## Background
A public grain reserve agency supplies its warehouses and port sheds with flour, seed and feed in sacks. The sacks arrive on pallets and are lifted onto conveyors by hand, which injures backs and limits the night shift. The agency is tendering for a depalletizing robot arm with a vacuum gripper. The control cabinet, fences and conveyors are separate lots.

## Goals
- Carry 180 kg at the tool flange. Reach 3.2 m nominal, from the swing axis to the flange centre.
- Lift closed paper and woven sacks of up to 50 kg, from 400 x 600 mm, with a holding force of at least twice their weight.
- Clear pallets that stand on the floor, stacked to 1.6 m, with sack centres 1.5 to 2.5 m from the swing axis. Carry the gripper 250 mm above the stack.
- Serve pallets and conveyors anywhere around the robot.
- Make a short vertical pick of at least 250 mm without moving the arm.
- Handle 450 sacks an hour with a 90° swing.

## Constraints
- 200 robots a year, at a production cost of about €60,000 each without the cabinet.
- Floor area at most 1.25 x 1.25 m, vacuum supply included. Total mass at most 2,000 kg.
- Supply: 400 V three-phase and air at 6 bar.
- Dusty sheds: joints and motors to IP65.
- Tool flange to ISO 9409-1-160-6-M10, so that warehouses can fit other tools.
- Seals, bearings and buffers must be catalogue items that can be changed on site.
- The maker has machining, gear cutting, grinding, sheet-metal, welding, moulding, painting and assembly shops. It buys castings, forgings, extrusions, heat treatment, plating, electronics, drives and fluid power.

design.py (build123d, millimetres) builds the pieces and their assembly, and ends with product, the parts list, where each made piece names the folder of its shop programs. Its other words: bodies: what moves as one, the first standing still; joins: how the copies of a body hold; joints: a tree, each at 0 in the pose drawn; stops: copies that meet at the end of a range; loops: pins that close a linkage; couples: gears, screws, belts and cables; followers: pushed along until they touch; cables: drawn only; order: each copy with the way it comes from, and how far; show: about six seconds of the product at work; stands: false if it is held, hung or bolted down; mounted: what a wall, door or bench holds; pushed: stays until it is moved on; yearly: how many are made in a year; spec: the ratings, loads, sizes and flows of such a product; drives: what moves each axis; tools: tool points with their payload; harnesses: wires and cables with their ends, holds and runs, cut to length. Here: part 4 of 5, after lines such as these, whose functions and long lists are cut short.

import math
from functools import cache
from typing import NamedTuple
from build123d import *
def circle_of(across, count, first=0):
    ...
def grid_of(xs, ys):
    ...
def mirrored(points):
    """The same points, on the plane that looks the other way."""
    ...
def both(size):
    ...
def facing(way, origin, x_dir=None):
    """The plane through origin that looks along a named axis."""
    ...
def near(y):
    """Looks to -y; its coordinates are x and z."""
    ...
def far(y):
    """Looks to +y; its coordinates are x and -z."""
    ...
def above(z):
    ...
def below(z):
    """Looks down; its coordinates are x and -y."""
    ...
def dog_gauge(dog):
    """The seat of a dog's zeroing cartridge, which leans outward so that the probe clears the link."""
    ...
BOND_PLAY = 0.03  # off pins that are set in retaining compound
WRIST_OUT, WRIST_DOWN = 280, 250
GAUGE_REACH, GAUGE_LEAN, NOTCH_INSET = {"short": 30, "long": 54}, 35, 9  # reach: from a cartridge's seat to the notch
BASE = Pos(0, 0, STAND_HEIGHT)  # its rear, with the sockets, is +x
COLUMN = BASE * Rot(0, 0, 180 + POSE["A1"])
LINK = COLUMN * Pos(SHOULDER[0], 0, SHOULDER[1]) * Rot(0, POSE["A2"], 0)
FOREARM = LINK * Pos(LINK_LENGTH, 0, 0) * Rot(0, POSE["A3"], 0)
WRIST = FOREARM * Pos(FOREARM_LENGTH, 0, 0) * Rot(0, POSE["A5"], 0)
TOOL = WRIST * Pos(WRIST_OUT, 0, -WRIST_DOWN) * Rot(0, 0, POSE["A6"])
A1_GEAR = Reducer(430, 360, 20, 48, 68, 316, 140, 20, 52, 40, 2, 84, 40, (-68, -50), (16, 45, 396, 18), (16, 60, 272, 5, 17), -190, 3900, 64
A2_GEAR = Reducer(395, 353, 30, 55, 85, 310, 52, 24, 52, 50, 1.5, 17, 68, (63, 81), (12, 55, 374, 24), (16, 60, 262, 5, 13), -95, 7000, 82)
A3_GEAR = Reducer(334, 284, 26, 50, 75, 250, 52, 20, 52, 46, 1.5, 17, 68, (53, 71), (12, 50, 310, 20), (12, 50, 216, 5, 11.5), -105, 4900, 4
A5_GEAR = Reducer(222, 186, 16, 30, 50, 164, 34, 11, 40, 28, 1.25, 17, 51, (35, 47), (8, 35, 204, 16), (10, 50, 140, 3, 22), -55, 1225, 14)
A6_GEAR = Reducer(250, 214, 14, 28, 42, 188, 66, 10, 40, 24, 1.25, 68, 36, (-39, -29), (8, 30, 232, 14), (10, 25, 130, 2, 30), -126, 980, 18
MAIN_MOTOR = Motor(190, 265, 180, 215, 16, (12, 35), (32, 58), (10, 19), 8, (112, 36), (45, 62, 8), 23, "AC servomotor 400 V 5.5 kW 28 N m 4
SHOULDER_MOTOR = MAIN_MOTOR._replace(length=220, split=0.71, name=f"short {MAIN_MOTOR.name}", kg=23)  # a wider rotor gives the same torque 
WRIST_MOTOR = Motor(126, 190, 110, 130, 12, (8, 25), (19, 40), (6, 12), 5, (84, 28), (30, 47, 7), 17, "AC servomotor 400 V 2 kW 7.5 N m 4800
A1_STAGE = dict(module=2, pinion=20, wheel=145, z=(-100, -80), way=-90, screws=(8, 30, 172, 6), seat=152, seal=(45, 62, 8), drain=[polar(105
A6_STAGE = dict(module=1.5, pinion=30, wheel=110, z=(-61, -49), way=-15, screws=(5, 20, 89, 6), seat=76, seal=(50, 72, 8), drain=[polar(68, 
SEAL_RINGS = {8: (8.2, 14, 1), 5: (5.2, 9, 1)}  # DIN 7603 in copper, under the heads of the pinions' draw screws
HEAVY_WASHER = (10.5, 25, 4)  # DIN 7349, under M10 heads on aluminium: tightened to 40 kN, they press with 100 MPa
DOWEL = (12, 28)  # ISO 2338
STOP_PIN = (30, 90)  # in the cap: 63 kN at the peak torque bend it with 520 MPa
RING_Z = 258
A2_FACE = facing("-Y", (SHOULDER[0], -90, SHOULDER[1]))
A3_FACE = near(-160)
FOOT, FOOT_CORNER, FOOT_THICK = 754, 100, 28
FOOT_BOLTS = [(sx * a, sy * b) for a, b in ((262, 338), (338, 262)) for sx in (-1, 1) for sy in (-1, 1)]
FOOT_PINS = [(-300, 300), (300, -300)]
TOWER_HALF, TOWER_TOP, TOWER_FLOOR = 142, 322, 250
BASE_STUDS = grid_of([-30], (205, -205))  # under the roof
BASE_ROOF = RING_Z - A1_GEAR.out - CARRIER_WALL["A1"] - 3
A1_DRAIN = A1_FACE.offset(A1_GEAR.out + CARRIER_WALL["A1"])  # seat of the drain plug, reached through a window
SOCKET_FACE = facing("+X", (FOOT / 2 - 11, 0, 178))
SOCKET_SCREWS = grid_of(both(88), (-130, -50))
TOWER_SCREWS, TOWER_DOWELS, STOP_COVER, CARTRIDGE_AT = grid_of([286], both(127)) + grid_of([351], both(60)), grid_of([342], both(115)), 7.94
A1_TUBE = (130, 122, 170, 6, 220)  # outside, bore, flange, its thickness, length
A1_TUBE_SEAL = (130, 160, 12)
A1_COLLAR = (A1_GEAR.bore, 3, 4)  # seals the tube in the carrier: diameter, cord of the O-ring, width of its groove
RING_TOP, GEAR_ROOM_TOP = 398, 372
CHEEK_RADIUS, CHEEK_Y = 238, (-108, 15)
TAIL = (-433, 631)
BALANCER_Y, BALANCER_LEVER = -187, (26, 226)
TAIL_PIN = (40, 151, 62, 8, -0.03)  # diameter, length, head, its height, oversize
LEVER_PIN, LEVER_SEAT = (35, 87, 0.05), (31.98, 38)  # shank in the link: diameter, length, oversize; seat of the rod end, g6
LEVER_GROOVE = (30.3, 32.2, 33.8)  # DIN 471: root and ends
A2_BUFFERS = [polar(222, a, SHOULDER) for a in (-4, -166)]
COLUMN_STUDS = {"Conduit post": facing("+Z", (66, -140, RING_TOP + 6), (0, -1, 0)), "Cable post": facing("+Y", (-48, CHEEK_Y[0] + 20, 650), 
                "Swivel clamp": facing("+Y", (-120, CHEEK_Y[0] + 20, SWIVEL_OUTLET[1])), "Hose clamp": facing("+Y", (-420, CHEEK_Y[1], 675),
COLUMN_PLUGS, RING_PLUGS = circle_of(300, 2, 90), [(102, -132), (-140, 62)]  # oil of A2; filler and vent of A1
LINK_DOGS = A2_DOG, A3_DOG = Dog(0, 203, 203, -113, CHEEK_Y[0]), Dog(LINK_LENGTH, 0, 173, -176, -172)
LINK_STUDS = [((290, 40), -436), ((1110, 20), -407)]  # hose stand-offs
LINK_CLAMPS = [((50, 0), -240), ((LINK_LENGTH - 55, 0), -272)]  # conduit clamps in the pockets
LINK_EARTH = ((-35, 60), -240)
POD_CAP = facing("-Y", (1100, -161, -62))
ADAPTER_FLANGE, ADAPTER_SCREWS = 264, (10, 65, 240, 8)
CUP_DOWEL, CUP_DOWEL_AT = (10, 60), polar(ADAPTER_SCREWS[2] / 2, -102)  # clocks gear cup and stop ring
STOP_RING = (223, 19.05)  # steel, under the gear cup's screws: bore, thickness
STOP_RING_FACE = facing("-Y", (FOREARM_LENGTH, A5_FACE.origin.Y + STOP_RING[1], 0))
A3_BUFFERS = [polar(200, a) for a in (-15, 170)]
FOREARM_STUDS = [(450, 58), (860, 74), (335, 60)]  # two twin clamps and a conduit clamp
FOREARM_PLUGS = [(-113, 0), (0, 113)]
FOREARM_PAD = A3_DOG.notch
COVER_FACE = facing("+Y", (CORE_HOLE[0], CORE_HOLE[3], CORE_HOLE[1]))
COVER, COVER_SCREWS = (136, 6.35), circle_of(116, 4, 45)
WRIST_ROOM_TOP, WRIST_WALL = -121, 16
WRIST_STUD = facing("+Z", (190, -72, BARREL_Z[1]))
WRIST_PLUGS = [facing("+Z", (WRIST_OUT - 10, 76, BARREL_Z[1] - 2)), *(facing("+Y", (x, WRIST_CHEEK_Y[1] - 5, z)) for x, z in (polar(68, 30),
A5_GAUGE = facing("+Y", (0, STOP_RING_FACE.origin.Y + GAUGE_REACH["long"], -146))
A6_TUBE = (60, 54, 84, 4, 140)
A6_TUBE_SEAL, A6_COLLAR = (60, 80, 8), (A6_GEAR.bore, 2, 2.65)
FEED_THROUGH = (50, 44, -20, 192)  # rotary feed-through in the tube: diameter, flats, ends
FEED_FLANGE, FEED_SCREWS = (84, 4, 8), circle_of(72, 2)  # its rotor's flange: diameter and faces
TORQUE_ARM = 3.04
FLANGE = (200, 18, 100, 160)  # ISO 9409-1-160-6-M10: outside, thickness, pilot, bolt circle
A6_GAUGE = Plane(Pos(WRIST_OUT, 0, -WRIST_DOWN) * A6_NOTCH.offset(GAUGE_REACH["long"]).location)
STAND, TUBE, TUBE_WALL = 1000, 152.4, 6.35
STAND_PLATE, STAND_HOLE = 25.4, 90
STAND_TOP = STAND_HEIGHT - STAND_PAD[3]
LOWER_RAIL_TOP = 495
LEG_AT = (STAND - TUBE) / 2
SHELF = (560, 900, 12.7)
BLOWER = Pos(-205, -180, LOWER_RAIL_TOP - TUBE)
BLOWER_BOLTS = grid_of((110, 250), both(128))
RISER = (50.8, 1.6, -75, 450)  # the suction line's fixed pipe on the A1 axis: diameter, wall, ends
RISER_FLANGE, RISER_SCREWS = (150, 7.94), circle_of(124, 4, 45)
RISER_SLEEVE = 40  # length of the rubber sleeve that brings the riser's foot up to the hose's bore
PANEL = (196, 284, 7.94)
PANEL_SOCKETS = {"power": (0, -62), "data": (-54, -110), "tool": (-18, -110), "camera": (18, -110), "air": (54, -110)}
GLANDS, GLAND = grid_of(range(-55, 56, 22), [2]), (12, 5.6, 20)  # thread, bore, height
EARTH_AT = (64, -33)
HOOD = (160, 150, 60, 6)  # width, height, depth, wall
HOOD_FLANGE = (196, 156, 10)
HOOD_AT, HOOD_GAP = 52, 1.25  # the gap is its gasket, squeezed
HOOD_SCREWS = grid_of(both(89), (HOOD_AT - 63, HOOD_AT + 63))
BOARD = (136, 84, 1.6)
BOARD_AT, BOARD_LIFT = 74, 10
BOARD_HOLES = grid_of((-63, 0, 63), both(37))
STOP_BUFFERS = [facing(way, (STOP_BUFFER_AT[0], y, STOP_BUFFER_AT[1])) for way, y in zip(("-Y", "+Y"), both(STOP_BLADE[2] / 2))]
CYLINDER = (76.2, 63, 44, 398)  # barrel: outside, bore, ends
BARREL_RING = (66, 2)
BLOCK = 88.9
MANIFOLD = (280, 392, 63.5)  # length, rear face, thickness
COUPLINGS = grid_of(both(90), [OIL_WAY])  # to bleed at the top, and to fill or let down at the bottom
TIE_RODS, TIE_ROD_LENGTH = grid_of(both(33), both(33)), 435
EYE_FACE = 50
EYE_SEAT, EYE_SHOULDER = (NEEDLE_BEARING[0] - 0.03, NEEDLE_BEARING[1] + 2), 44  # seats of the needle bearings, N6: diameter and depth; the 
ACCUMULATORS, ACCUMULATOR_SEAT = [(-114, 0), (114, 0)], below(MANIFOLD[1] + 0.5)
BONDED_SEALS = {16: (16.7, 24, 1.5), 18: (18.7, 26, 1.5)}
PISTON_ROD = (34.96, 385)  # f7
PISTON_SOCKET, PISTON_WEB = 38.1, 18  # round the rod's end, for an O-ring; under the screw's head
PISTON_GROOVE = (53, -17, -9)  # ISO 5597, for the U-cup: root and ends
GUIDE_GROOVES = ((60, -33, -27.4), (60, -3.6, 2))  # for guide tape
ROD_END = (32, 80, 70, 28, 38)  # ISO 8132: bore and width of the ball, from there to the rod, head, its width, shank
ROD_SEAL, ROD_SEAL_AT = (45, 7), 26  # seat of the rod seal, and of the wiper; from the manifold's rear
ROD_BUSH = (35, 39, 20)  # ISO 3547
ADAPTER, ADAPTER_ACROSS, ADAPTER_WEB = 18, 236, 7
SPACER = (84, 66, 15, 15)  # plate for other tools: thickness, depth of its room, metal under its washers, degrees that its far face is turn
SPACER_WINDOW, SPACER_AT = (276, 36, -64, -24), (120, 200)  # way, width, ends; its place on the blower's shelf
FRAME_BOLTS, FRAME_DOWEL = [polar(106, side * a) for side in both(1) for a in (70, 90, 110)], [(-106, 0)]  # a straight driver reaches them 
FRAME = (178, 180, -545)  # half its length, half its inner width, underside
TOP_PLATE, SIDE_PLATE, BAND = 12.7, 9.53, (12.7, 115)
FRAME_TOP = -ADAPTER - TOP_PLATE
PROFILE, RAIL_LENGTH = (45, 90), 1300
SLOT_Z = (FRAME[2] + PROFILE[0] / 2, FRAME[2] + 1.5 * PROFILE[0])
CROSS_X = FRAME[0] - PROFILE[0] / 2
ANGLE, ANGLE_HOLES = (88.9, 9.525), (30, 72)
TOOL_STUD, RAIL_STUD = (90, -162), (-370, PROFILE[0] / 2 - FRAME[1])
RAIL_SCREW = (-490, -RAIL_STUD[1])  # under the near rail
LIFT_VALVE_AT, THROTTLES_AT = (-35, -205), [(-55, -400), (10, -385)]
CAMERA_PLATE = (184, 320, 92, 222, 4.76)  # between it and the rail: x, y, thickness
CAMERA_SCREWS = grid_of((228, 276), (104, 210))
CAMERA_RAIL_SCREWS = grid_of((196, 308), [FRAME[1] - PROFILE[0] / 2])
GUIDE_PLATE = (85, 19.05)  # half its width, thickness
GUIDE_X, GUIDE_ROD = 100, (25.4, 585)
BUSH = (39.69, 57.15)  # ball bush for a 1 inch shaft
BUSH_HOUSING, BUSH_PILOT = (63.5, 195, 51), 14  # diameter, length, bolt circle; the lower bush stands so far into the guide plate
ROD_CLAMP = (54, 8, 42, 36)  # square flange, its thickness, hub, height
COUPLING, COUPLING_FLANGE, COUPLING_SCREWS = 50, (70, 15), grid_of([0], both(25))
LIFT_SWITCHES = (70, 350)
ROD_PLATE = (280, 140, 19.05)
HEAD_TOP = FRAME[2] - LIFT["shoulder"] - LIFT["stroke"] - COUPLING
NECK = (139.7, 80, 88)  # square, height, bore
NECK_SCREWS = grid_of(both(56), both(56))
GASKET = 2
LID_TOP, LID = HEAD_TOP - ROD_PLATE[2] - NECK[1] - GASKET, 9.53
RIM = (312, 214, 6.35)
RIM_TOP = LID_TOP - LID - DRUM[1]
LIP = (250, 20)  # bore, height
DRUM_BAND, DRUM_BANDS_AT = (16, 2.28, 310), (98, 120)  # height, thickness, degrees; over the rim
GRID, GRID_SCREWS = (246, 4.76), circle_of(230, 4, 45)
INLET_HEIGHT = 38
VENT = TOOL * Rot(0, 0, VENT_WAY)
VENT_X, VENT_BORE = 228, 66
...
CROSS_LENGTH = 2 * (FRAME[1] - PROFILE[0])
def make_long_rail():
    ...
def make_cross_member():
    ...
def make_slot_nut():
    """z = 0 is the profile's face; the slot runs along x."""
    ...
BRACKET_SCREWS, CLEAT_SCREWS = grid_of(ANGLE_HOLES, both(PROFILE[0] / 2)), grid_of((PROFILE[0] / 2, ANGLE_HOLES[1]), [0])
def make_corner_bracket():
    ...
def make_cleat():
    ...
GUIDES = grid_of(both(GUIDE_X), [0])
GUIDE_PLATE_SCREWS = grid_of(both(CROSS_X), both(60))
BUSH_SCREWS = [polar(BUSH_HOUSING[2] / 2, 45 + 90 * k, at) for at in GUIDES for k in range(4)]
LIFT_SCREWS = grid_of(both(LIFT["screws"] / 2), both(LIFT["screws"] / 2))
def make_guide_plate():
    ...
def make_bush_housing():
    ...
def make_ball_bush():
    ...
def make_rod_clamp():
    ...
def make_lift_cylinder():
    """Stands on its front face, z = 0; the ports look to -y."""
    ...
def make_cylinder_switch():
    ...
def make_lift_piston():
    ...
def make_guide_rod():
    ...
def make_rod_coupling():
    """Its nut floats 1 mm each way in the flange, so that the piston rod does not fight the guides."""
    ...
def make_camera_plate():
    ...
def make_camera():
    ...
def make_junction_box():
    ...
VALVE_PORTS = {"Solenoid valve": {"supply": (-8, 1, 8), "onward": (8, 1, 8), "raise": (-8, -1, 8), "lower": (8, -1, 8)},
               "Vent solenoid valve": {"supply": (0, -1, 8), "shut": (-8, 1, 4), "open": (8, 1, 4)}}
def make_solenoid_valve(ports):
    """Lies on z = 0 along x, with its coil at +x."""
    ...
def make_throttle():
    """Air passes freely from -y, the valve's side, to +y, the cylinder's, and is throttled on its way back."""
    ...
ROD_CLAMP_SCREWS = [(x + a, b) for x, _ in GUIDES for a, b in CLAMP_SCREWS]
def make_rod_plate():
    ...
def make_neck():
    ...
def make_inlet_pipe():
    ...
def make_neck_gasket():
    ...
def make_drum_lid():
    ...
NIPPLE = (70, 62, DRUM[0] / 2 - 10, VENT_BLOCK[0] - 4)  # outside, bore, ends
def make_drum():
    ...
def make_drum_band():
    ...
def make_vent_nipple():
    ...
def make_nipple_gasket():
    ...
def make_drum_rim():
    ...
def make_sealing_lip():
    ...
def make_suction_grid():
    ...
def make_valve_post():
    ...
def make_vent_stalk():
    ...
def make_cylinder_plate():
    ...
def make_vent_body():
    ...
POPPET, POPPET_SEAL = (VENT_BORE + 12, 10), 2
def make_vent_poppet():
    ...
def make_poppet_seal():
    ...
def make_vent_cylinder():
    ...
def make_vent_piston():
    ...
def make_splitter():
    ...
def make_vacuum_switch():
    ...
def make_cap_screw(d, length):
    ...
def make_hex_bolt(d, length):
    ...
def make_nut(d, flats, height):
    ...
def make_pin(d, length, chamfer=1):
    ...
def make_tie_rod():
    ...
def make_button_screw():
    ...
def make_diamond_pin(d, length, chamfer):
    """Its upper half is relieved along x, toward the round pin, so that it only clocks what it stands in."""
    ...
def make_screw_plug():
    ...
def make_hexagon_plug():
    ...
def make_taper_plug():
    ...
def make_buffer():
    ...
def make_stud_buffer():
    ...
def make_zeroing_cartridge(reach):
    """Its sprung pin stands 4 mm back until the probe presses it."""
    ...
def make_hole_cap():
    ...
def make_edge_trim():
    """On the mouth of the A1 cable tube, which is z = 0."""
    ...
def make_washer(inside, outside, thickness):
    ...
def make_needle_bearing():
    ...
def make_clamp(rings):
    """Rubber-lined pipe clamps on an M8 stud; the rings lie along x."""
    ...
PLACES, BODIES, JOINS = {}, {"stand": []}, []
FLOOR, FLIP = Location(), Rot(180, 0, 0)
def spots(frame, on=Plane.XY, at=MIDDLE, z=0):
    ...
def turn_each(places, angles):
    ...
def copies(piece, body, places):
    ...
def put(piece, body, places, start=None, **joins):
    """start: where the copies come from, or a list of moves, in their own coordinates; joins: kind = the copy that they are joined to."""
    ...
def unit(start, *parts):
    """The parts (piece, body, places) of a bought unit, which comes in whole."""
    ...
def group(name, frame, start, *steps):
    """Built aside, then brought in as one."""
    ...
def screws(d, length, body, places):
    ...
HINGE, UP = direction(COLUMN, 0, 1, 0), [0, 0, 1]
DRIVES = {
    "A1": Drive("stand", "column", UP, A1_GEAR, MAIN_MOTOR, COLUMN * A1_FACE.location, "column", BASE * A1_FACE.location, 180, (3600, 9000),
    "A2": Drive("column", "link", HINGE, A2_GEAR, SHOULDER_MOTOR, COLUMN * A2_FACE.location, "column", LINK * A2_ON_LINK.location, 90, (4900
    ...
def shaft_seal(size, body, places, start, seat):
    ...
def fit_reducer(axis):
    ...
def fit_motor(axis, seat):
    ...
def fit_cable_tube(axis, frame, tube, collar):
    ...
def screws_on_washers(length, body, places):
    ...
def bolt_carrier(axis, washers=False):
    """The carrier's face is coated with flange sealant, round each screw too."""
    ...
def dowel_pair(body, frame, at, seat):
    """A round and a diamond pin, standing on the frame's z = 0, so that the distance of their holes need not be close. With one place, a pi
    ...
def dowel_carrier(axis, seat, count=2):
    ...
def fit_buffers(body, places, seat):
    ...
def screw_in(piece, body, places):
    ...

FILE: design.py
def build_pedestal():
    sides, upper = [Rot(0, 0, 90 * k) for k in range(4)], STAND_TOP - STAND_PLATE
    spacer = Pos(*SPACER_AT, BLOWER.position.Z) * FLIP
    steps = put("Pedestal foot", "stand", [side * Pos(-LEG_AT, -LEG_AT) for side in sides])
    steps += put("Pedestal leg", "stand", [side * Pos(-LEG_AT, -LEG_AT, upper - LEG_LENGTH / 2) for side in sides], (0, 0, 50))
    for top in (LOWER_RAIL_TOP, upper):
        for side in sides:
            steps += put("Pedestal rail", "stand", [side * Pos(0, -LEG_AT, top - TUBE / 2) * Rot(0, 90, 0)], (0, -2 * TUBE, 0))
    for k in range(4):
        others = [f"Pedestal foot-{k + 1}", "Pedestal top-1", *(f"Pedestal rail-{level + n % 4}" for level in (1, 5) for n in (k, k - 1))]
        JOINS.extend([*([f"Pedestal leg-{k + 1}", other, "weld"] for other in others), [f"Pedestal rail-{k + 5}", "Pedestal top-1", "weld"]])
    JOINS.extend(["Blower shelf-1", f"Pedestal rail-{k}", "weld"] for k in (1, 3))
    return [*steps,
            *put("Pedestal top", "stand", [Pos(0, 0, upper)], (0, 0, 50)),
            *put("Pedestal pad", "stand", [side * Pos(0, 0, STAND_TOP) for side in sides], (0, 0, 20), weld="Pedestal top-1"),
            *put("Blower shelf", "stand", [Pos(0, 0, BLOWER.position.Z - SHELF[2])], (0, 0, -50)),
            *put("Blower", "stand", [BLOWER], [(0, 0, TUBE + 5), (STAND, 0, 0)]),
            *put("Cap screw M10x20", "stand", spots(BLOWER, at=BLOWER_BOLTS, z=6), [(0, 0, TUBE + 30), (STAND, 0, 0)]),
            *put("Spacer plate", "stand", [spacer], [(0, 0, -TUBE - 30), (STAND, 0, 0)]),
            *put("Spacer washer", "stand", spots(spacer, below(-SPACER[2]), FLANGE_BOLTS), [(0, 0, TUBE + 30), (STAND, 0, 0)]),
            *put("Cap screw M10x30", "stand", spots(spacer, below(-SPACER[2]), FLANGE_BOLTS, 2), [(0, 0, TUBE + 30), (STAND, 0, 0)]),
            *put("Foot pin", "stand", spots(BASE, at=FOOT_PINS[:1], z=-30), (0, 0, 40), press="Pedestal top-1"),
            *put("Diamond pin", "stand", turn_each(spots(BASE, at=FOOT_PINS[1:], z=-30), [-45]), (0, 0, 40), glue="Pedestal top-1"),
            *group("riser", FLOOR, (0, 0, 100), put("Riser flange", "stand", [Pos(0, 0, STAND_TOP)]), put("Riser pipe", "stand", [BASE], (0, 0, 100), weld="Riser flange-1"),
                   put("Riser sleeve", "stand", [BASE], (0, 0, -RISER_SLEEVE - 10), press="Riser pipe-1")),
            *screws(8, 20, "stand", spots(FLOOR, at=RISER_SCREWS, z=STAND_TOP + RISER_FLANGE[1]))]


def build_turntable():
    tube, swivel = RING_Z - A1_GEAR.out - A1_TUBE[3], COLUMN * Pos(0, 0, RISER[3])
    JOINS.extend([["Swivel socket-1", "Riser pipe-1", "clamp"], ["Swivel clamp-1", "Swivel elbow-1", "clamp"]])
    return [*group(
        "turntable", FLOOR, (0, 0, RISER[3] + 20),
        put("Column", "column", [COLUMN]),
        shaft_seal(A1_TUBE_SEAL, "column", spots(COLUMN, below(GEAR_ROOM_TOP + 2 + A1_TUBE_SEAL[2])), (0, 0, 150), "Column-1"),
        fit_reducer("A1"),
        fit_cable_tube("A1", BASE * Pos(0, 0, tube), A1_TUBE, A1_COLLAR),
        put("Edge trim", "stand", spots(COLUMN, z=tube + A1_TUBE[4]), [(0, 0, 18), (0, -8, 0), (0, 0, 62), (0, 250, 0)], clamp="A1 cable tube-1"),
        group("base", BASE, (0, 0, -160),
              put("Base", "stand", [BASE]),
              dowel_pair("stand", BASE * Pos(0, 0, TOWER_TOP - 20), TOWER_DOWELS, "Base-1"),
              group("trailing stop", BASE, (0, 0, 95), put("Trailing stop", "trailing stop", [BASE]), *(screw_in("Stud buffer", "trailing stop", spots(BASE, on)) for on in STOP_BUFFERS))),
        bolt_carrier("A1"),
        screw_in("Screw plug", "stand", spots(BASE, A1_DRAIN, A1_STAGE["drain"])),
        screw_in("Swivel clamp", "column", spots(COLUMN, COLUMN_STUDS["Swivel clamp"])),
        unit([(75, 0, 0), (0, 0, 60), (0, 250, 0)], ("Swivel socket", "stand", [swivel]), ("Swivel elbow", "column", [swivel])),
        *(screw_in(piece, "stand", [place]) for piece, place in zip(("Cable clamp", "Arm set clamp"), turn_each(spots(BASE, below(BASE_ROOF), BASE_STUDS), CLAMP_TURNS["base"])))),
        *put("Foot washer", "stand", spots(BASE, at=FOOT_BOLTS, z=FOOT_THICK - 2), (0, 0, 20)),
        *put("Foot bolt", "stand", spots(BASE, at=FOOT_BOLTS, z=FOOT_THICK + 2), (0, 0, 60)),
        *put("Stop cover", "stand", spots(BASE, z=TOWER_TOP), (0, 0, 20)),
        *screws(8, 20, "stand", spots(BASE, at=TOWER_SCREWS, z=TOWER_TOP + STOP_COVER)),
        *put("Zeroing cartridge", "stand", spots(BASE, at=[CARTRIDGE_AT], z=TOWER_TOP + STOP_COVER), (0, 0, 35)),
        *screw_in("Taper plug", "column", spots(COLUMN, at=RING_PLUGS, z=RING_TOP - 5)),
        *(fit for piece in ("Conduit post", "Cable post") for fit in screw_in(piece, "column", spots(COLUMN, COLUMN_STUDS[piece]))),
        *fit_motor("A1", "Column-1")]


def build_shoulder():
    pin = LEVER * far(-ROD_END[0] / 2).location
    return [*fit_reducer("A2"), *fit_motor("A2", "Column-1"),
            *screw_in("Screw plug", "column", spots(COLUMN, motor_face(A2_FACE, A2_GEAR), COLUMN_PLUGS)),
            *fit_buffers("column", spots(COLUMN, near(CHEEK_Y[0] - 1), A2_BUFFERS), "Column-1"),
            *group("link arm", LINK, (0, -150, 0),
                   put("Link arm", "link", [LINK]),
                   dowel_carrier("A2", "Link arm-1"), dowel_carrier("A3", "Link arm-1"),
                   *(put("Long zeroing cartridge", "link", spots(LINK, dog_gauge(dog)), (0, 0, 55)) for dog in LINK_DOGS),
                   put("Lever pin", "link", [pin], (0, 0, LEVER_PIN[1] + 5), press="Link arm-1"),
                   put("Rod end", "balancer rod", spots(BALANCER, z=BALANCER_SPAN), (0, 45, 0)),
                   put("Circlip", "link", spots(pin, z=LEVER_GROOVE[1] + 0.05), (0, 0, 15))),
            *bolt_carrier("A2")]


def build_counterbalance():
    """It is fitted empty: the rod is turned into the rod end by its flats and clamped, then oil is pumped in."""
    (_, rear, thick), rod_z = MANIFOLD, BALANCER_SPAN - ROD_END[1] - PISTON_ROD[1]
    tail = COLUMN * far(CHEEK_Y[1]).location * Pos(TAIL[0], -TAIL[1])
    return group(
        "counterbalance", BALANCER, (0, 0, -50),
        put("Balancer eye", "balancer", [BALANCER]),
        *(put("Needle bearing", "balancer", spots(BALANCER, on, z=BLOCK / 2 - 2), (0, 0, EYE_SEAT[1] + 8), press="Balancer eye-1") for on in (near(0), far(0))),
        put("Barrel O-ring", "balancer", spots(BALANCER, z=CYLINDER[2] - 0.75), (0, 0, 20)),
        put("Balancer barrel", "balancer", [BALANCER], (0, 0, 20)),
        group("piston", BALANCER, (0, 0, CYLINDER[3]),
              put("Balancer rod", "balancer rod", spots(BALANCER, z=rod_z)),
              put("Rod O-ring", "balancer rod", spots(BALANCER, z=rod_z + 1.2), (0, 0, -20)),
              put("Balancer piston", "balancer rod", spots(BALANCER, z=rod_z), (0, 0, -20)),
              screws(20, 50, "balancer rod", spots(BALANCER, below(rod_z - PISTON_WEB))),
              put("Piston seal", "balancer rod", spots(BALANCER, z=rod_z + PISTON_GROOVE[1]), (0, 0, -50), press="Balancer piston-1"),
              [{"put": copies("Guide ring", "balancer rod", [BALANCER * Pos(0, 0, rod_z + z) for _, z, _ in GUIDE_GROOVES]), "in_place": "wound"}]),
        put("Barrel O-ring", "balancer", spots(BALANCER, z=CYLINDER[3] + 0.75), (0, 0, 150)),
        put("Tie rod", "balancer", spots(BALANCER, at=TIE_RODS, z=EYE_FACE - 16 + TIE_ROD_LENGTH), (0, 0, 30)),
        group("manifold", BALANCER, (0, 0, 150),
              put("Balancer manifold", "balancer", [BALANCER]),
              put("Rod seal", "balancer", spots(BALANCER, below(SEAL_FLOOR)), (0, 0, 50), press="Balancer manifold-1"),
              put("Rod bush", "balancer", spots(BALANCER, z=WIPER_FLOOR - ROD_BUSH[2]), (0, 0, 30), press="Balancer manifold-1"),
              put("Rod wiper", "balancer", spots(BALANCER, z=WIPER_FLOOR), (0, 0, 20), press="Balancer manifold-1"),
              screw_in("Test coupling", "balancer", spots(BALANCER, COUPLING_SEAT, COUPLINGS)),
              screw_in("Bonded seal M16", "balancer", spots(BALANCER, MANIFOLD_ENDS[0])),
              screw_in("Pressure gauge", "balancer", spots(BALANCER, MANIFOLD_ENDS[0], z=BONDED_SEALS[16][2])),
              screw_in("Screw plug", "balancer", spots(BALANCER, MANIFOLD_ENDS[1]))),
        screw_in("Tie rod nut", "balancer", spots(BALANCER, at=TIE_RODS, z=rear + thick)),
        screw_in("Bonded seal M18", "balancer", spots(BALANCER, ACCUMULATOR_SEAT, ACCUMULATORS)),
        screw_in("Accumulator", "balancer", spots(BALANCER, ACCUMULATOR_SEAT, ACCUMULATORS, BONDED_SEALS[18][2])),
    ) + put("Tail pin", "column", spots(COLUMN, near(BALANCER_Y - 45), [TAIL]), (0, 0, TAIL_PIN[1] + 5)) + put(
        "Tail washer", "column", spots(tail), (0, 0, 20)) + screws(16, 120, "column", spots(tail, z=6)) + screw_in("Hose clamp", "column", spots(COLUMN, COLUMN_STUDS["Hose clamp"]))


def build_forearm():
    cup, ring, pad, (thread, length, *circle) = DRIVES["A5"].case, FOREARM * STOP_RING_FACE.location, near(FOREARM_PAD), ADAPTER_SCREWS
    return [*group(
        "forearm", FOREARM, (0, 150, 0),
        put("Forearm", "forearm", [FOREARM]),
        fit_reducer("A3"), fit_motor("A3", "Forearm-1"),
        screw_in("Screw plug", "forearm", spots(FOREARM, motor_face(A3_FACE, A3_GEAR), FOREARM_PLUGS)),
        group("A5 cartridge", cup, (0, 0, 260), put("Gear cup", "forearm", [cup]), fit_reducer("A5"), fit_motor("A5", "Gear cup-1")),
        put("Cup dowel", "forearm", spots(FOREARM, STOP_RING_FACE, [CUP_DOWEL_AT]), (0, 0, -50), press="Forearm-1"),
        group("stop ring", ring, (0, 0, -60), put("Stop ring", "forearm", [ring]), *(screw_in("Stud buffer", "forearm", spots(ring, on)) for on in A5_BUFFERS)),
        screws(thread, length, "forearm", spots(cup, at=circle_of(*circle), z=STOP_RING[1])),
        fit_buffers("forearm", spots(FOREARM, pad, A3_BUFFERS), "Forearm-1"),
        screw_in("Twin clamp", "forearm", spots(FOREARM, pad, FOREARM_STUDS[:2])),
        screw_in("Hole cap", "forearm", spots(FOREARM, POD_CAP)),
        put("Forearm cover", "forearm", spots(FOREARM, COVER_FACE), (0, 0, 30)),
        screws(5, 16, "forearm", spots(FOREARM, COVER_FACE, COVER_SCREWS, COVER[1])),
        screw_in("Cover post", "forearm", spots(FOREARM, COVER_FACE, z=COVER[1]))),
        *bolt_carrier("A3"),
        *screw_in("Conduit clamp", "link", turn_each([LINK * near(y).location * Pos(*at) for at, y in LINK_CLAMPS], CLAMP_TURNS["link"])),
        *screw_in("Conduit clamp", "forearm", spots(FOREARM, pad, FOREARM_STUDS[2:])),
        *screws(5, 8, "link", spots(LINK, near(LINK_EARTH[1]), LINK_EARTH[:1], 1)),
        *screw_in("Hose clamp", "link", [LINK * near(y).location * Pos(*at) for at, y in LINK_STUDS])]


def build_wrist():
    return group(
        "wrist", WRIST, (0, 20, 0),
        put("Wrist housing", "wrist", [WRIST]),
        shaft_seal(A6_TUBE_SEAL, "wrist", spots(WRIST, below(WRIST_ROOM_TOP + 2 + A6_TUBE_SEAL[2]), [(WRIST_OUT, 0)]), (0, 0, 130), "Wrist housing-1"),
        fit_reducer("A6"), fit_motor("A6", "Wrist housing-1"),
        fit_cable_tube("A6", TOOL * Pos(0, 0, FLANGE[1] - A6_TUBE[3]), A6_TUBE, A6_COLLAR),
        put("Tool flange", "tool", [TOOL], (0, 0, -30)),
        bolt_carrier("A6"),
        put("Flange pin", "tool", spots(TOOL, at=FLANGE_DOWEL, z=-15), (0, 0, -30), press="Tool flange-1"),
        *(screw_in("Screw plug", "wrist", spots(WRIST, on)) for on in WRIST_PLUGS),
        screw_in("Taper plug", "tool", spots(TOOL, below(1), A6_STAGE["drain"])),
        *(put("Long zeroing cartridge", "wrist", spots(WRIST, on), (0, 0, 55)) for on in (A5_GAUGE, A6_GAUGE)),
        dowel_carrier("A5", "Wrist housing-1", 1),
    ) + bolt_carrier("A5", washers=True)


def build_socket_panel():
    outside, board = PANEL_FRAME * Pos(0, 0, PANEL[2]), BOARD_FRAME
    socket = lambda *names: spots(outside, at=[PANEL_SOCKETS[name] for name in names])
    return [*group(
        "socket panel", outside, (0, 0, 60),
        put("Socket panel", "stand", [PANEL_FRAME]),
        screw_in("Cable gland", "stand", spots(outside, at=GLANDS)),
        put("Power socket", "stand", socket("power"), (0, 0, 30)),
        screws(4, 12, "stand", spots(outside, at=power_socket_screws(PANEL_SOCKETS["power"]), z=4)),
        screw_in("Signal socket", "stand", socket("data", "tool")),
        screw_in("Network socket", "stand", socket("camera")),
        screw_in("Air bulkhead", "stand", socket("air")),
        screws(5, 8, "stand", spots(PANEL_FRAME, below(0), mirrored([EARTH_AT]), 1)),
        screw_in("Standoff", "stand", spots(board, at=BOARD_HOLES, z=-BOARD_LIFT)),
        put("Resolver board", "stand", [board], (0, 0, 30)),
        screws(3, 8, "stand", spots(board, at=BOARD_HOLES, z=BOARD[2]))),
        *screws(6, 20, "stand", spots(outside, at=SOCKET_SCREWS)),
        *put("Hood gasket", "stand", [outside], (0, 0, HOOD[2]), glue="Socket panel-1"),
        *put("Resolver hood", "stand", spots(outside, z=HOOD_GAP), (0, 0, HOOD[2])),
        *screws(6, 16, "stand", spots(outside, at=HOOD_SCREWS, z=HOOD_GAP + HOOD_FLANGE[2] - 2))]


def build_rail_frame():
    """Two long rails and two cross members. The slot nuts slide in from the ends, before the profiles meet."""
    middle, top, inner = FRAME[2] + PROFILE[1] / 2, FRAME[2] + PROFILE[1], FRAME[1] - PROFILE[0]
    halves, across = [TOOL, TOOL * Rot(0, 0, 180)], Rot(0, 0, 90)
    steps = put("Long rail", "tool", spots(TOOL, facing("+X", (0, 0, middle)), grid_of(both(inner + PROFILE[0] / 2), [0])))
    nuts = [place for half in halves for place in (
        *spots(half, near(-FRAME[1]), SIDE_RAIL_SCREWS), *spots(half, above(top), grid_of(both(CROSS_X), [inner + PROFILE[0] / 2])),
        *spots(half, near(inner), grid_of([x for hole in ANGLE_HOLES for x in both(FRAME[0] + hole)], SLOT_Z)))]
    steps += put("Slot nut", "tool", nuts + spots(TOOL, above(top), [*CAMERA_RAIL_SCREWS, RAIL_STUD]) + spots(TOOL, below(FRAME[2]), [RAIL_SCREW]), (RAIL_LENGTH, 0, 0))
    steps += screw_in("Lock nut", "tool", spots(TOOL, below(FRAME[2]), [RAIL_SCREW])) + screws(8, 30, "tool", spots(TOOL, below(FRAME[2]), [RAIL_SCREW], 18))
    for k, half in enumerate(halves):
        nuts = [*spots(half, facing("+X", (FRAME[0], 0, 0)), grid_of([y for hole in ANGLE_HOLES for y in both(inner - hole)], SLOT_Z)),
                *(place * across for on, y in ((above(top), FRAME[1] - ANGLE_HOLES[1]), (below(FRAME[2]), GUIDE_PLATE_SCREWS[0][1])) for place in spots(half, on, grid_of([CROSS_X], both(y))))]
        steps += group(f"cross member {k + 1}", TOOL, (0, 0, 100), put("Cross member", "tool", spots(half, near(0), [(CROSS_X, middle)])), put("Slot nut", "tool", nuts, (CROSS_LENGTH, 0, 0)))
    for half in halves:
        for corner in (half * Pos(FRAME[0], -inner, middle), half * Pos(FRAME[0], inner, middle) * FLIP):
            steps += put("Corner bracket", "tool", [corner], (20, 20, 0))
            for on in (facing("+X", (ANGLE[1], 0, 0)), far(ANGLE[1])):
                steps += screws(8, 20, "tool", spots(corner, on, BRACKET_SCREWS))
    cleats = [place for half in halves for x in both(CROSS_X) for place in spots(half, facing("+X", (x, -FRAME[1], top)))]
    return steps + put("Cleat", "tool", cleats, (0, 20, 0)) + screws(8, 20, "tool", [place for frame in cleats for place in spots(frame, far(ANGLE[1]), CLEAT_SCREWS)])


def fit_guide(k, place):
    ends = ((-BUSH_PILOT, -60), (BUSH_HOUSING[1] - BUSH[1], 60))
    return group(f"guide {k}", place, (0, 0, 120), put("Bush housing", "tool", [place]), *(put("Ball bush", "tool", spots(place, z=z), (0, 0, start), glue=f"Bush housing-{k}") for z, start in ends))


def build_tool_frame():
    outer, under = FRAME[1] + SIDE_PLATE, below(FRAME[2] - GUIDE_PLATE[1])
    near_side, far_side = TOOL * near(-outer).location, TOOL * Rot(0, 0, 180) * near(-outer).location
    sides = lambda d, at: screws(d, 20, "tool", spots(near_side, at=at)) + screws(d, 20, "tool", spots(far_side, at=at))
    return [*unit((0, 0, -FEED_THROUGH[3] - 20), ("Feed-through rotor", "tool", [TOOL]), ("Feed-through stator", "wrist", [FEED_FRAME])),
            *screws(4, 8, "tool", spots(TOOL, below(FEED_FLANGE[1]), FEED_SCREWS)),
            *group("adapter", TOOL, (0, 0, -30), put("Tool adapter", "tool", [TOOL]), put("Dowel", "tool", spots(TOOL, at=FRAME_DOWEL, z=-DOWEL[1] - 2), (0, 0, -30), press="Tool adapter-1")),
            *screws(10, 20, "tool", spots(TOOL, below(-ADAPTER_WEB), FLANGE_BOLTS)),
            *group("tool frame", TOOL, (0, 0, -60),
                   build_rail_frame(),
                   put("Guide plate", "tool", spots(TOOL, z=FRAME[2] - GUIDE_PLATE[1]), (0, 0, -20)),
                   screws(8, 30, "tool", spots(TOOL, under, GUIDE_PLATE_SCREWS)),
                   *(fit_guide(k, place) for k, place in enumerate(spots(TOOL, at=GUIDES, z=FRAME[2]), 1)),
                   screws(5, 30, "tool", spots(TOOL, under, BUSH_SCREWS)),
                   unit((0, 0, 400), ("Lift cylinder", "tool", spots(TOOL, z=FRAME[2])), ("Lift piston", "head", spots(TOOL, z=FRAME[2])),
                        ("Cylinder switch", "tool", turn_each([TOOL * Pos(0, 0, FRAME[2] + z) for z in LIFT_SWITCHES], (0, 90)))),
                   screws(8, 30, "tool", spots(TOOL, under, LIFT_SCREWS)),
                   put("Valve side plate", "tool", spots(TOOL, near(-FRAME[1])), (0, 0, 20)),
                   put("Camera side plate", "tool", spots(TOOL, near(outer)), (0, 0, -20)),
                   sides(8, SIDE_RAIL_SCREWS + SIDE_CLEAT_SCREWS),
                   put("Junction box", "tool", [TOOL], (0, 0, 420)),
                   screws(6, 20, "tool", spots(TOOL, far(outer), mirrored(BOX_SCREWS))),
                   put("Band plate", "tool", [TOOL * facing("+X", (x, 0, 0)).location for x in (-FRAME[0], FRAME[0] - BAND[0])], (0, BAND[1] + 10, 0)),
                   sides(6, SIDE_BAND_SCREWS),
                   put("Top plate", "tool", spots(TOOL, z=FRAME_TOP), (0, 0, 20)),
                   screws(5, 25, "tool", spots(TOOL, at=top_plate_screws(), z=-ADAPTER))),
            *screws_on_washers(30, "tool", spots(TOOL, below(FRAME_TOP), FRAME_BOLTS)),
            *put("Torque arm", "wrist", spots(FEED_FRAME, z=WRIST_DOWN + WRIST_STUD.origin.Z), (0, 0, 30)),
            *screw_in("Wrist clamp", "wrist", turn_each(spots(WRIST, WRIST_STUD, z=TORQUE_ARM), [CLAMP_TURNS["wrist"]])),
            *screw_in("Tool clamp", "tool", turn_each(spots(near_side, at=[TOOL_STUD]), [CLAMP_TURNS["tool"]])),
            *screw_in("Tube clamp", "tool", spots(TOOL, above(FRAME[2] + PROFILE[1]), [RAIL_STUD])),
            *put("Solenoid valve", "tool", [LIFT_VALVE], (0, 0, 20)),
            *put("Throttle", "tool", turn_each(spots(near_side, at=THROTTLES_AT), (0, 180)), (0, 0, 20)),
            *screws(4, 30, "tool", spots(near_side, at=valve_side_screws(), z=22)),
            *put("Camera plate", "tool", spots(CAMERA_FRAME, z=-CAMERA_PLATE[4]), (0, 0, 20)),
            *screws(8, 16, "tool", spots(CAMERA_FRAME, at=CAMERA_RAIL_SCREWS)),
            *put("Camera", "tool", [CAMERA_FRAME], (0, 0, 20)),
            *screws(6, 16, "tool", spots(CAMERA_FRAME, below(-CAMERA_PLATE[4]), mirrored(CAMERA_SCREWS)))]


def build_suction_head():
    under, rim, poppet = HEAD_TOP - ROD_PLATE[2], RIM_TOP - RIM[2], spots(VENT, at=[(VENT_X, 0)], z=VENT_BOTTOM - POPPET_SEAL)
    # The screws of the rod clamps are tightened last, with the head drawn up, so that the bushes set the rods
    return [*put("Rod coupling", "head", spots(TOOL, z=HEAD_TOP), (0, 0, -40)),
            *group("guide rods", TOOL, (0, 0, -GUIDE_ROD[1]),
                   put("Rod plate", "head", spots(TOOL, z=under)),
                   put("Rod clamp", "head", spots(TOOL, at=GUIDES, z=HEAD_TOP), (0, 0, 20)),
                   screws(6, 20, "head", spots(TOOL, at=ROD_CLAMP_SCREWS, z=HEAD_TOP + ROD_CLAMP[1])),
                   *(put("Guide rod", "head", [place], (0, 0, 50), clamp=f"Rod clamp-{k}") for k, place in enumerate(spots(TOOL, at=GUIDES, z=HEAD_TOP), 1)),
                   screws(10, 40, "head", spots(TOOL, below(under), GUIDES))),
            *put("Cap screw M8x30", "head", spots(TOOL, at=COUPLING_SCREWS, z=HEAD_TOP + COUPLING_FLANGE[1]), [(0, 0, 35), (45, 0, 0), (0, 150, 0)]),
            *group("suction head", TOOL, (0, 0, -260),
                   put("Drum rim", "head", spots(VENT, z=rim)),
                   put("Drum", "head", [VENT], (0, 0, 20), weld="Drum rim-1"),
                   *(put("Drum band", "head", spots(VENT, z=RIM_TOP + z), (0, 0, 60), weld="Drum-1") for z in DRUM_BANDS_AT),
                   put("Vent nipple", "head", spots(VENT, VENT_PORT), (0, 0, 30), weld="Drum-1"),
                   put("Drum lid", "head", spots(VENT, z=LID_TOP - LID), (0, 0, 20), weld="Drum-1"),
                   put("Valve post", "head", spots(VENT, POST_FACE, z=-LID), (0, 20, 0), weld="Drum lid-1"),
                   put("Suction grid", "head", spots(VENT, z=rim - GRID[1]), (0, 0, -20)),
                   screw_in("Button screw", "head", spots(VENT, below(rim - GRID[1]), GRID_SCREWS)),
                   put("Sealing lip", "head", spots(VENT, z=rim - LIP[1]), (0, 0, -30), glue="Drum rim-1"),
                   put("Nipple gasket", "head", spots(VENT, VENT_PORT, z=NIPPLE[3]), (0, 0, 20), glue="Vent nipple-1"),
                   group("vent valve", VENT, (140, 0, 0),
                         put("Vent body", "head", [VENT]),
                         screw_in("Hexagon plug", "head", turn_each(spots(VENT, VENT_PAD_FACE, VENT_PLUGS), (30, 30))),
                         screw_in("Lock nut", "head", spots(VENT, VENT_SHOULDER, VENT_BLEED)),
                         screws(8, 20, "head", spots(VENT, VENT_SHOULDER, VENT_BLEED, 9)),
                         put("Vent stalk", "head", spots(VENT, at=[(VENT_X, 0)]), (0, 0, 20), press="Vent body-1"),
                         put("Cylinder plate", "head", spots(VENT, z=VENT_CYLINDER_Z[0] - LID), (0, 0, 20), press="Vent stalk-1"),
                         unit((0, 0, 280), ("Vent cylinder", "head", [VENT]), ("Vent piston", "poppet", [VENT])),
                         screws(5, 20, "head", spots(VENT, below(VENT_CYLINDER_Z[0] - LID), CYLINDER_SCREWS)),
                         group("poppet", VENT, (0, 0, -20), put("Vent poppet", "poppet", poppet), put("Poppet seal", "poppet", poppet, (0, 0, 10), glue="Vent poppet-1")),
                         screw_in("Poppet nut", "poppet", spots(poppet[0], below(-POPPET[1])))),
                   screws(6, 20, "head", spots(VENT, at=VENT_SCREWS, z=LID_TOP)),
                   put("Vent solenoid valve", "head", [HEAD_VALVE], (0, 0, 20)),
                   put("Splitter", "head", spots(VENT, POST_FACE), (0, 0, 20)),
                   screws(4, 30, "head", spots(VENT, POST_FACE, sum(POST_SCREWS.values(), []), 22)),
                   screw_in("Vacuum switch", "head", [VACUUM_SWITCH]),
                   put("Neck gasket", "head", spots(TOOL, z=LID_TOP), (0, 0, 20), glue="Drum lid-1"),
                   put("Neck", "head", spots(TOOL, z=LID_TOP + GASKET), (0, 0, 20)),
                   put("Inlet pipe", "head", [INLET_FRAME], (0, 0, 20), glue="Neck-1")),
            *screws(8, 110, "head", spots(TOOL, at=NECK_SCREWS, z=HEAD_TOP))]


PANEL_FRAME = BASE * SOCKET_FACE.location
BOARD_FRAME = PANEL_FRAME * Pos(0, BOARD_AT, PANEL[2] + BOARD_LIFT)
TAIL_PIVOT, LEVER = (frame * Pos(x, BALANCER_Y, z) for frame, (x, z) in ((COLUMN, TAIL), (LINK, BALANCER_LEVER)))
BALANCER_LINE = LEVER.position - TAIL_PIVOT.position
BALANCER, BALANCER_SPAN = Plane(TAIL_PIVOT.position, Vector(HINGE).cross(BALANCER_LINE), BALANCER_LINE).location, BALANCER_LINE.length
FEED_FRAME = WRIST * Pos(WRIST_OUT, 0, -WRIST_DOWN) * Rot(0, 0, math.degrees(math.asin(-WRIST_STUD.origin.Y / TORQUE_ARM_LENGTH)))
LIFT_VALVE = TOOL * near(-FRAME[1] - SIDE_PLATE).location * Pos(*LIFT_VALVE_AT)
HEAD_VALVE = VENT * POST_FACE.location * Pos(*HEAD_VALVE_AT) * Rot(0, 0, 90)
VACUUM_SWITCH = VENT * Rot(0, 0, SWITCH_AT[1]) * Pos(SWITCH_AT[0], 0, LID_TOP)
CAMERA_FRAME = TOOL * Pos(0, 0, FRAME[2] + PROFILE[1] + CAMERA_PLATE[4])

INLET_FRAME = TOOL * facing("-X", (15 - NECK[0] / 2, 0, LID_TOP + GASKET + INLET_HEIGHT)).location
ORDER = [*build_pedestal(), *build_turntable(), *build_shoulder(), *build_counterbalance(), *build_forearm(), *build_wrist(), *build_tool_frame(), *build_suction_head(), *build_socket_panel()]


def placed(piece, part):
    return [place * part for place in PLACES[piece]]


if __name__ == "__main__":
    assembly = Compound(children=[
        *placed("Pedestal foot", make_pedestal_foot()),  # Pedestal foot
        *placed("Pedestal leg", make_pedestal_leg()),  # Pedestal leg
        *placed("Pedestal rail", make_pedestal_rail()),  # Pedestal rail
        *placed("Pedestal top", make_pedestal_top()),  # Pedestal top
        *placed("Pedestal pad", make_pedestal_pad()),  # Pedestal pad
        *placed("Blower shelf", make_blower_shelf()),  # Blower shelf
        *placed("Blower", make_blower()),  # Blower
        *placed("Foot pin", make_pin(20, 50, 2)),  # Foot pin
        *placed("Diamond pin", make_diamond_pin(20, 50, 2)),  # Diamond pin
        *placed("Riser flange", make_riser_flange()),  # Riser flange
        *placed("Riser pipe", make_riser_pipe()),  # Riser pipe
        *placed("Riser sleeve", make_riser_sleeve()),  # Riser sleeve
        *placed("Column", make_column()),  # Column
        *placed("Shaft seal 130x160", make_lip_seal(*A1_TUBE_SEAL)),  # Shaft seal 130x160
        *placed("A1 O-ring", make_o_ring(A1_GEAR.pilot - 5, 3)),  # A1 O-ring
        *placed("A1 centre wheel", make_a1_centre_wheel()),  # A1 centre wheel
        *placed("A1 reducer case", make_reducer_case(A1_GEAR)),  # A1 reducer case
        *placed("A1 reducer carrier", make_reducer_carrier(A1_GEAR, A1_STAGE)),  # A1 reducer carrier
        *placed("A1 main bearing", make_bearing(*main_bearing(A1_GEAR))),  # A1 main bearing
        *placed("A1 oil seal", make_reducer_seal(A1_GEAR)),  # A1 oil seal
        *placed("A1 crankshaft", make_reducer_crank(A1_GEAR)),  # A1 crankshaft
        *placed("A1 planet", make_reducer_planet(A1_GEAR)),  # A1 planet
        *placed("A1 cycloid disc", make_reducer_disc(A1_GEAR)),  # A1 cycloid disc
        *placed("A1 sun gear", make_reducer_sun(A1_GEAR, A1_STAGE)),  # A1 sun gear
        *placed("A1 sun bearing", make_bearing(*sun_bearing(A1_STAGE))),  # A1 sun bearing
        *placed("A1 cable tube", make_a1_cable_tube()),  # A1 cable tube
        *placed("A1 tube O-ring", make_o_ring(*collar_ring(A1_COLLAR))),  # A1 tube O-ring
        *placed("Edge trim", make_edge_trim()),  # Edge trim
        *placed("Base", make_base()),  # Base
        *placed("Stud buffer", make_stud_buffer()),  # Stud buffer
        *placed("Swivel socket", make_swivel_socket()),  # Swivel socket
        *placed("Swivel elbow", make_swivel_elbow()),  # Swivel elbow
        *placed("Swivel clamp", make_clamp(CLAMPS["Swivel clamp"])),  # Swivel clamp
        *placed("Cable clamp", make_clamp(CLAMPS["Cable clamp"])),  # Cable clamp
        *placed("Arm set clamp", make_clamp(CLAMPS["Arm set clamp"])),  # Arm set clamp
        *placed("Foot washer", make_washer(25, 44, 4)),  # Foot washer
        *placed("Foot bolt", make_hex_bolt(24, 60)),  # Foot bolt
        *placed("Trailing stop", make_trailing_stop()),  # Trailing stop
        *placed("Dowel", make_pin(*DOWEL, 1.2)),  # Dowel
        *placed("Diamond dowel", make_diamond_pin(*DOWEL, 1.2)),  # Diamond dowel
        *placed("Stop cover", make_stop_cover()),  # Stop cover
        *placed("Zeroing cartridge", make_zeroing_cartridge(GAUGE_REACH["short"])),  # Zeroing cartridge
        *placed("Long zeroing cartridge", make_zeroing_cartridge(GAUGE_REACH["long"])),  # Long zeroing cartridge
        *placed("Conduit post", make_clamp(CLAMPS["Conduit post"])),  # Conduit post
        *placed("Cable post", make_clamp(CLAMPS["Cable post"])),  # Cable post
        *placed("Taper plug", make_taper_plug()),  # Taper plug
        *placed("Shaft seal 45x62", make_lip_seal(*MAIN_MOTOR.seal)),  # Shaft seal 45x62
        *placed("Main motor frame", make_motor_frame(MAIN_MOTOR)),  # Main motor frame
        *placed("Main motor stator", make_motor_stator(MAIN_MOTOR)),  # Main motor stator
        *placed("Main motor brake", make_motor_brake(MAIN_MOTOR)),  # Main motor brake
        *placed("Main motor resolver", make_motor_resolver(MAIN_MOTOR)),  # Main motor resolver
        *placed("Main motor rotor", make_motor_rotor(MAIN_MOTOR)),  # Main motor rotor
        *placed("Main motor bearing", make_bearing(*motor_bearing(MAIN_MOTOR))),  # Main motor bearing
        *placed("A1 pinion", make_a1_pinion()),  # A1 pinion
        *placed("Sealing ring M8", make_washer(*SEAL_RINGS[8])),  # Sealing ring M8
        *placed("A2 O-ring", make_o_ring(A2_GEAR.pilot - 5, 3)),  # A2 O-ring
        *placed("A2 reducer case", make_reducer_case(A2_GEAR)),  # A2 reducer case
        *placed("A2 reducer carrier", make_reducer_carrier(A2_GEAR)),  # A2 reducer carrier
        *placed("A2 main bearing", make_bearing(*main_bearing(A2_GEAR))),  # A2 main bearing
        *placed("A2 oil seal", make_reducer_seal(A2_GEAR)),  # A2 oil seal
        *placed("A2 crankshaft", make_reducer_crank(A2_GEAR)),  # A2 crankshaft
        *placed("A2 planet", make_reducer_planet(A2_GEAR)),  # A2 planet
        *placed("A2 cycloid disc", make_reducer_disc(A2_GEAR)),  # A2 cycloid disc
        *placed("Shoulder motor frame", make_motor_frame(SHOULDER_MOTOR)),  # Shoulder motor frame
        *placed("Shoulder motor stator", make_motor_stator(SHOULDER_MOTOR)),  # Shoulder motor stator
        *placed("Shoulder motor brake", make_motor_brake(SHOULDER_MOTOR)),  # Shoulder motor brake
        *placed("Shoulder motor resolver", make_motor_resolver(SHOULDER_MOTOR)),  # Shoulder motor resolver
        *placed("Shoulder motor rotor", make_motor_rotor(SHOULDER_MOTOR)),  # Shoulder motor rotor
        *placed("Shoulder motor bearing", make_bearing(*motor_bearing(SHOULDER_MOTOR))),  # Shoulder motor bearing
        *placed("Arm pinion", make_arm_pinion()),  # Arm pinion
        *placed("Screw plug", make_screw_plug()),  # Screw plug
        *placed("Stop pin", make_pin(STOP_PIN[0] - BOND_PLAY, STOP_PIN[1], 2)),  # Stop pin
        *placed("Buffer", make_buffer()),  # Buffer
        *placed("Link arm", make_link_arm()),  # Link arm
        *placed("Rod end", make_rod_end()),  # Rod end
        *placed("Lever pin", make_lever_pin()),  # Lever pin
        *placed("Circlip", make_circlip()),  # Circlip
        *placed("Balancer eye", make_balancer_eye()),  # Balancer eye
        *placed("Needle bearing", make_needle_bearing()),  # Needle bearing
        *placed("Barrel O-ring", make_o_ring(*BARREL_RING)),  # Barrel O-ring
        *placed("Balancer barrel", make_balancer_barrel()),  # Balancer barrel
        *placed("Balancer rod", make_balancer_rod()),  # Balancer rod
        *placed("Rod O-ring", make_o_ring(34.5, 2)),  # Rod O-ring
        *placed("Balancer piston", make_balancer_piston()),  # Balancer piston
        *placed("Piston seal", make_piston_seal()),  # Piston seal
        *placed("Guide ring", make_guide_ring()),  # Guide ring
        *placed("Tie rod", make_tie_rod()),  # Tie rod
        *placed("Balancer manifold", make_balancer_manifold()),  # Balancer manifold
        *placed("Rod seal", make_lip_seal(PISTON_ROD[0] - 1.2, *ROD_SEAL)),  # Rod seal
        *placed("Rod wiper", make_lip_seal(PISTON_ROD[0] - 0.6, ROD_SEAL[0], 10)),  # Rod wiper
        *placed("Test coupling", make_test_coupling()),  # Test coupling
        *placed("Bonded seal M16", make_washer(*BONDED_SEALS[16])),  # Bonded seal M16
        *placed("Bonded seal M18", make_washer(*BONDED_SEALS[18])),  # Bonded seal M18
        *placed("Rod bush", make_rod_bush()),  # Rod bush
        *placed("Pressure gauge", make_gauge()),  # Pressure gauge
        *placed("Tie rod nut", make_nut(10, 16, 8.4)),  # Tie rod nut
        *placed("Accumulator", make_accumulator()),  # Accumulator
        *placed("Tail pin", make_tail_pin()),  # Tail pin
        *placed("Tail washer", make_ring(17, 45, 0, 6)),  # Tail washer
        *placed("Forearm", make_forearm()),  # Forearm
        *placed("A3 O-ring", make_o_ring(A3_GEAR.pilot - 5, 3)),  # A3 O-ring
        *placed("A3 reducer case", make_reducer_case(A3_GEAR)),  # A3 reducer case
        *placed("A3 reducer carrier", make_reducer_carrier(A3_GEAR)),  # A3 reducer carrier
        *placed("A3 main bearing", make_bearing(*main_bearing(A3_GEAR))),  # A3 main bearing
        *placed("A3 oil seal", make_reducer_seal(A3_GEAR)),  # A3 oil seal
        *placed("A3 crankshaft", make_reducer_crank(A3_GEAR)),  # A3 crankshaft
        *placed("A3 planet", make_reducer_planet(A3_GEAR)),  # A3 planet
        *placed("A3 cycloid disc", make_reducer_disc(A3_GEAR)),  # A3 cycloid disc
        *placed("Gear cup", make_gear_cup()),  # Gear cup
        *placed("A5 O-ring", make_o_ring(A5_GEAR.pilot - 5, 3)),  # A5 O-ring
        *placed("A5 reducer case", make_reducer_case(A5_GEAR)),  # A5 reducer case
        *placed("A5 reducer carrier", make_reducer_carrier(A5_GEAR)),  # A5 reducer carrier
        *placed("A5 main bearing", make_bearing(*main_bearing(A5_GEAR))),  # A5 main bearing
        *placed("A5 oil seal", make_reducer_seal(A5_GEAR)),  # A5 oil seal
        *placed("A5 crankshaft", make_reducer_crank(A5_GEAR)),  # A5 crankshaft
        *placed("A5 planet", make_reducer_planet(A5_GEAR)),  # A5 planet
        *placed("A5 cycloid disc", make_reducer_disc(A5_GEAR)),  # A5 cycloid disc
        *placed("Shaft seal 30x47", make_lip_seal(*WRIST_MOTOR.seal)),  # Shaft seal 30x47
        *placed("Wrist motor frame", make_motor_frame(WRIST_MOTOR)),  # Wrist motor frame
        *placed("Wrist motor stator", make_motor_stator(WRIST_MOTOR)),  # Wrist motor stator
        *placed("Wrist motor brake", make_motor_brake(WRIST_MOTOR)),  # Wrist motor brake
        *placed("Wrist motor resolver", make_motor_resolver(WRIST_MOTOR)),  # Wrist motor resolver
        *placed("Wrist motor rotor", make_motor_rotor(WRIST_MOTOR)),  # Wrist motor rotor
        *placed("Wrist motor bearing", make_bearing(*motor_bearing(WRIST_MOTOR))),  # Wrist motor bearing
        *placed("A5 pinion", make_a5_pinion()),  # A5 pinion
        *placed("Sealing ring M5", make_washer(*SEAL_RINGS[5])),  # Sealing ring M5
        *placed("Cup dowel", make_pin(*CUP_DOWEL)),  # Cup dowel
        *placed("Stop ring", make_stop_ring()),  # Stop ring
        *placed("Twin clamp", make_clamp(CLAMPS["Twin clamp"])),  # Twin clamp
        *placed("Hole cap", make_hole_cap()),  # Hole cap
        *placed("Forearm cover", make_forearm_cover()),  # Forearm cover
        *placed("Cover post", make_clamp(CLAMPS["Cover post"])),  # Cover post
        *placed("Conduit clamp", make_clamp(CLAMPS["Conduit clamp"])),  # Conduit clamp
        *placed("Hose clamp", make_clamp(CLAMPS["Hose clamp"])),  # Hose clamp
        *placed("Wrist housing", make_wrist_housing()),  # Wrist housing
        *placed("Shaft seal 60x80", make_lip_seal(*A6_TUBE_SEAL)),  # Shaft seal 60x80
        *placed("A6 O-ring", make_o_ring(A6_GEAR.pilot - 5, 3)),  # A6 O-ring
        *placed("A6 centre wheel", make_a6_centre_wheel()),  # A6 centre wheel
        *placed("A6 reducer case", make_reducer_case(A6_GEAR)),  # A6 reducer case
        *placed("A6 reducer carrier", make_reducer_carrier(A6_GEAR, A6_STAGE)),  # A6 reducer carrier
        *placed("A6 main bearing", make_bearing(*main_bearing(A6_GEAR))),  # A6 main bearing
        *placed("A6 oil seal", make_reducer_seal(A6_GEAR)),  # A6 oil seal
        *placed("A6 crankshaft", make_reducer_crank(A6_GEAR)),  # A6 crankshaft
        *placed("A6 planet", make_reducer_planet(A6_GEAR)),  # A6 planet
        *placed("A6 cycloid disc", make_reducer_disc(A6_GEAR)),  # A6 cycloid disc
        *placed("A6 sun gear", make_reducer_sun(A6_GEAR, A6_STAGE)),  # A6 sun gear
        *placed("A6 sun bearing", make_bearing(*sun_bearing(A6_STAGE))),  # A6 sun bearing
        *placed("Shaft seal 50x72", make_lip_seal(*A6_STAGE["seal"])),  # Shaft seal 50x72
        *placed("A6 pinion", make_a6_pinion()),  # A6 pinion
        *placed("A6 cable tube", make_a6_cable_tube()),  # A6 cable tube
        *placed("A6 tube O-ring", make_o_ring(*collar_ring(A6_COLLAR))),  # A6 tube O-ring
        *placed("Tool flange", make_tool_flange()),  # Tool flange
        *placed("Flange pin", make_pin(10, 30, 1)),  # Flange pin
        *placed("Heavy washer", make_washer(*HEAVY_WASHER)),  # Heavy washer
        *placed("Feed-through rotor", make_feed_through_rotor()),  # Feed-through rotor
        *placed("Feed-through stator", make_feed_through_stator()),  # Feed-through stator
        *placed("Tool adapter", make_tool_adapter()),  # Tool adapter
        *placed("Spacer plate", make_spacer_plate()),  # Spacer plate
        *placed("Spacer washer", make_washer(10.5, 20, 2)),  # Spacer washer
        *placed("Long rail", make_long_rail()),  # Long rail
        *placed("Slot nut", make_slot_nut()),  # Slot nut
        *placed("Lock nut", make_nut(8, 13, 6.8)),  # Lock nut
        *placed("Cross member", make_cross_member()),  # Cross member
        *placed("Corner bracket", make_corner_bracket()),  # Corner bracket
        *placed("Cleat", make_cleat()),  # Cleat
        *placed("Guide plate", make_guide_plate()),  # Guide plate
        *placed("Bush housing", make_bush_housing()),  # Bush housing
        *placed("Ball bush", make_ball_bush()),  # Ball bush
        *placed("Lift cylinder", make_lift_cylinder()),  # Lift cylinder
        *placed("Lift piston", make_lift_piston()),  # Lift piston
        *placed("Cylinder switch", make_cylinder_switch()),  # Cylinder switch
        *placed("Valve side plate", make_valve_side_plate()),  # Valve side plate
        *placed("Camera side plate", make_camera_side_plate()),  # Camera side plate
        *placed("Junction box", make_junction_box()),  # Junction box
        *placed("Band plate", make_band_plate()),  # Band plate
        *placed("Top plate", make_top_plate()),  # Top plate
        *placed("Torque arm", make_torque_arm()),  # Torque arm
        *placed("Wrist clamp", make_clamp(CLAMPS["Wrist clamp"])),  # Wrist clamp
        *placed("Tool clamp", make_clamp(CLAMPS["Tool clamp"])),  # Tool clamp
        *placed("Tube clamp", make_clamp(CLAMPS["Tube clamp"])),  # Tube clamp
        *placed("Solenoid valve", make_solenoid_valve(VALVE_PORTS["Solenoid valve"])),  # Solenoid valve
        *placed("Vent solenoid valve", make_solenoid_valve(VALVE_PORTS["Vent solenoid valve"])),  # Vent solenoid valve
        *placed("Throttle", make_throttle()),  # Throttle
        *placed("Camera plate", make_camera_plate()),  # Camera plate
        *placed("Camera", make_camera()),  # Camera
        *placed("Rod coupling", make_rod_coupling()),  # Rod coupling
        *placed("Rod plate", make_rod_plate()),  # Rod plate
        *placed("Guide rod", make_guide_rod()),  # Guide rod
        *placed("Rod clamp", make_rod_clamp()),  # Rod clamp
        *placed("Drum rim", make_drum_rim()),  # Drum rim
        *placed("Drum", make_drum()),  # Drum
        *placed("Drum band", make_drum_band()),  # Drum band
        *placed("Vent nipple", make_vent_nipple()),  # Vent nipple
        *placed("Drum lid", make_drum_lid()),  # Drum lid
        *placed("Valve post", make_valve_post()),  # Valve post
        *placed("Suction grid", make_suction_grid()),  # Suction grid
        *placed("Button screw", make_button_screw()),  # Button screw
        *placed("Sealing lip", make_sealing_lip()),  # Sealing lip
        *placed("Nipple gasket", make_nipple_gasket()),  # Nipple gasket
        *placed("Vent body", make_vent_body()),  # Vent body
        *placed("Hexagon plug", make_hexagon_plug()),  # Hexagon plug
        *placed("Vent stalk", make_vent_stalk()),  # Vent stalk
        *placed("Cylinder plate", make_cylinder_plate()),  # Cylinder plate
        *placed("Vent cylinder", make_vent_cylinder()),  # Vent cylinder
        *placed("Vent piston", make_vent_piston()),  # Vent piston
        *placed("Vent poppet", make_vent_poppet()),  # Vent poppet
        *placed("Poppet seal", make_poppet_seal()),  # Poppet seal
        *placed("Poppet nut", make_nut(8, 13, 4)),  # Poppet nut
        *placed("Splitter", make_splitter()),  # Splitter
        *placed("Vacuum switch", make_vacuum_switch()),  # Vacuum switch
        *placed("Neck gasket", make_neck_gasket()),  # Neck gasket
        *placed("Neck", make_neck()),  # Neck
        *placed("Inlet pipe", make_inlet_pipe()),  # Inlet pipe
        *placed("Socket panel", make_socket_panel()),  # Socket panel
        *placed("Cable gland", make_cable_gland()),  # Cable gland
        *placed("Power socket", make_power_socket()),  # Power socket
        *placed("Signal socket", make_round_socket(20, 23)),  # Signal socket
        *placed("Network socket", make_round_socket(16, 12)),  # Network socket
        *placed("Air bulkhead", make_round_socket(16, 14)),  # Air bulkhead
        *placed("Standoff", make_standoff()),  # Standoff
        *placed("Resolver board", make_resolver_board()),  # Resolver board
        *placed("Hood gasket", make_hood_gasket()),  # Hood gasket
        *placed("Resolver hood", make_resolver_hood()),  # Resolver hood
        *placed("Cap screw M3x8", make_cap_screw(3, 8)),  # Cap screw M3x8
        *placed("Cap screw M4x8", make_cap_screw(4, 8)),  # Cap screw M4x8
        *placed("Cap screw M4x12", make_cap_screw(4, 12)),  # Cap screw M4x12
        *placed("Cap screw M4x30", make_cap_screw(4, 30)),  # Cap screw M4x30
        *placed("Cap screw M5x8", make_cap_screw(5, 8)),  # Cap screw M5x8
        *placed("Cap screw M5x16", make_cap_screw(5, 16)),  # Cap screw M5x16
        *placed("Cap screw M5x20", make_cap_screw(5, 20)),  # Cap screw M5x20
        *placed("Cap screw M5x25", make_cap_screw(5, 25)),  # Cap screw M5x25
        *placed("Cap screw M5x30", make_cap_screw(5, 30)),  # Cap screw M5x30
        *placed("Cap screw M5x50", make_cap_screw(5, 50)),  # Cap screw M5x50
        *placed("Cap screw M5x70", make_cap_screw(5, 70)),  # Cap screw M5x70
        *placed("Cap screw M6x16", make_cap_screw(6, 16)),  # Cap screw M6x16
        *placed("Cap screw M6x20", make_cap_screw(6, 20)),  # Cap screw M6x20
        *placed("Cap screw M8x16", make_cap_screw(8, 16)),  # Cap screw M8x16
        *placed("Cap screw M8x20", make_cap_screw(8, 20)),  # Cap screw M8x20
        *placed("Cap screw M8x25", make_cap_screw(8, 25)),  # Cap screw M8x25
        *placed("Cap screw M8x30", make_cap_screw(8, 30)),  # Cap screw M8x30
        *placed("Cap screw M8x35", make_cap_screw(8, 35)),  # Cap screw M8x35
        *placed("Cap screw M8x70", make_cap_screw(8, 70)),  # Cap screw M8x70
        *placed("Cap screw M8x110", make_cap_screw(8, 110)),  # Cap screw M8x110
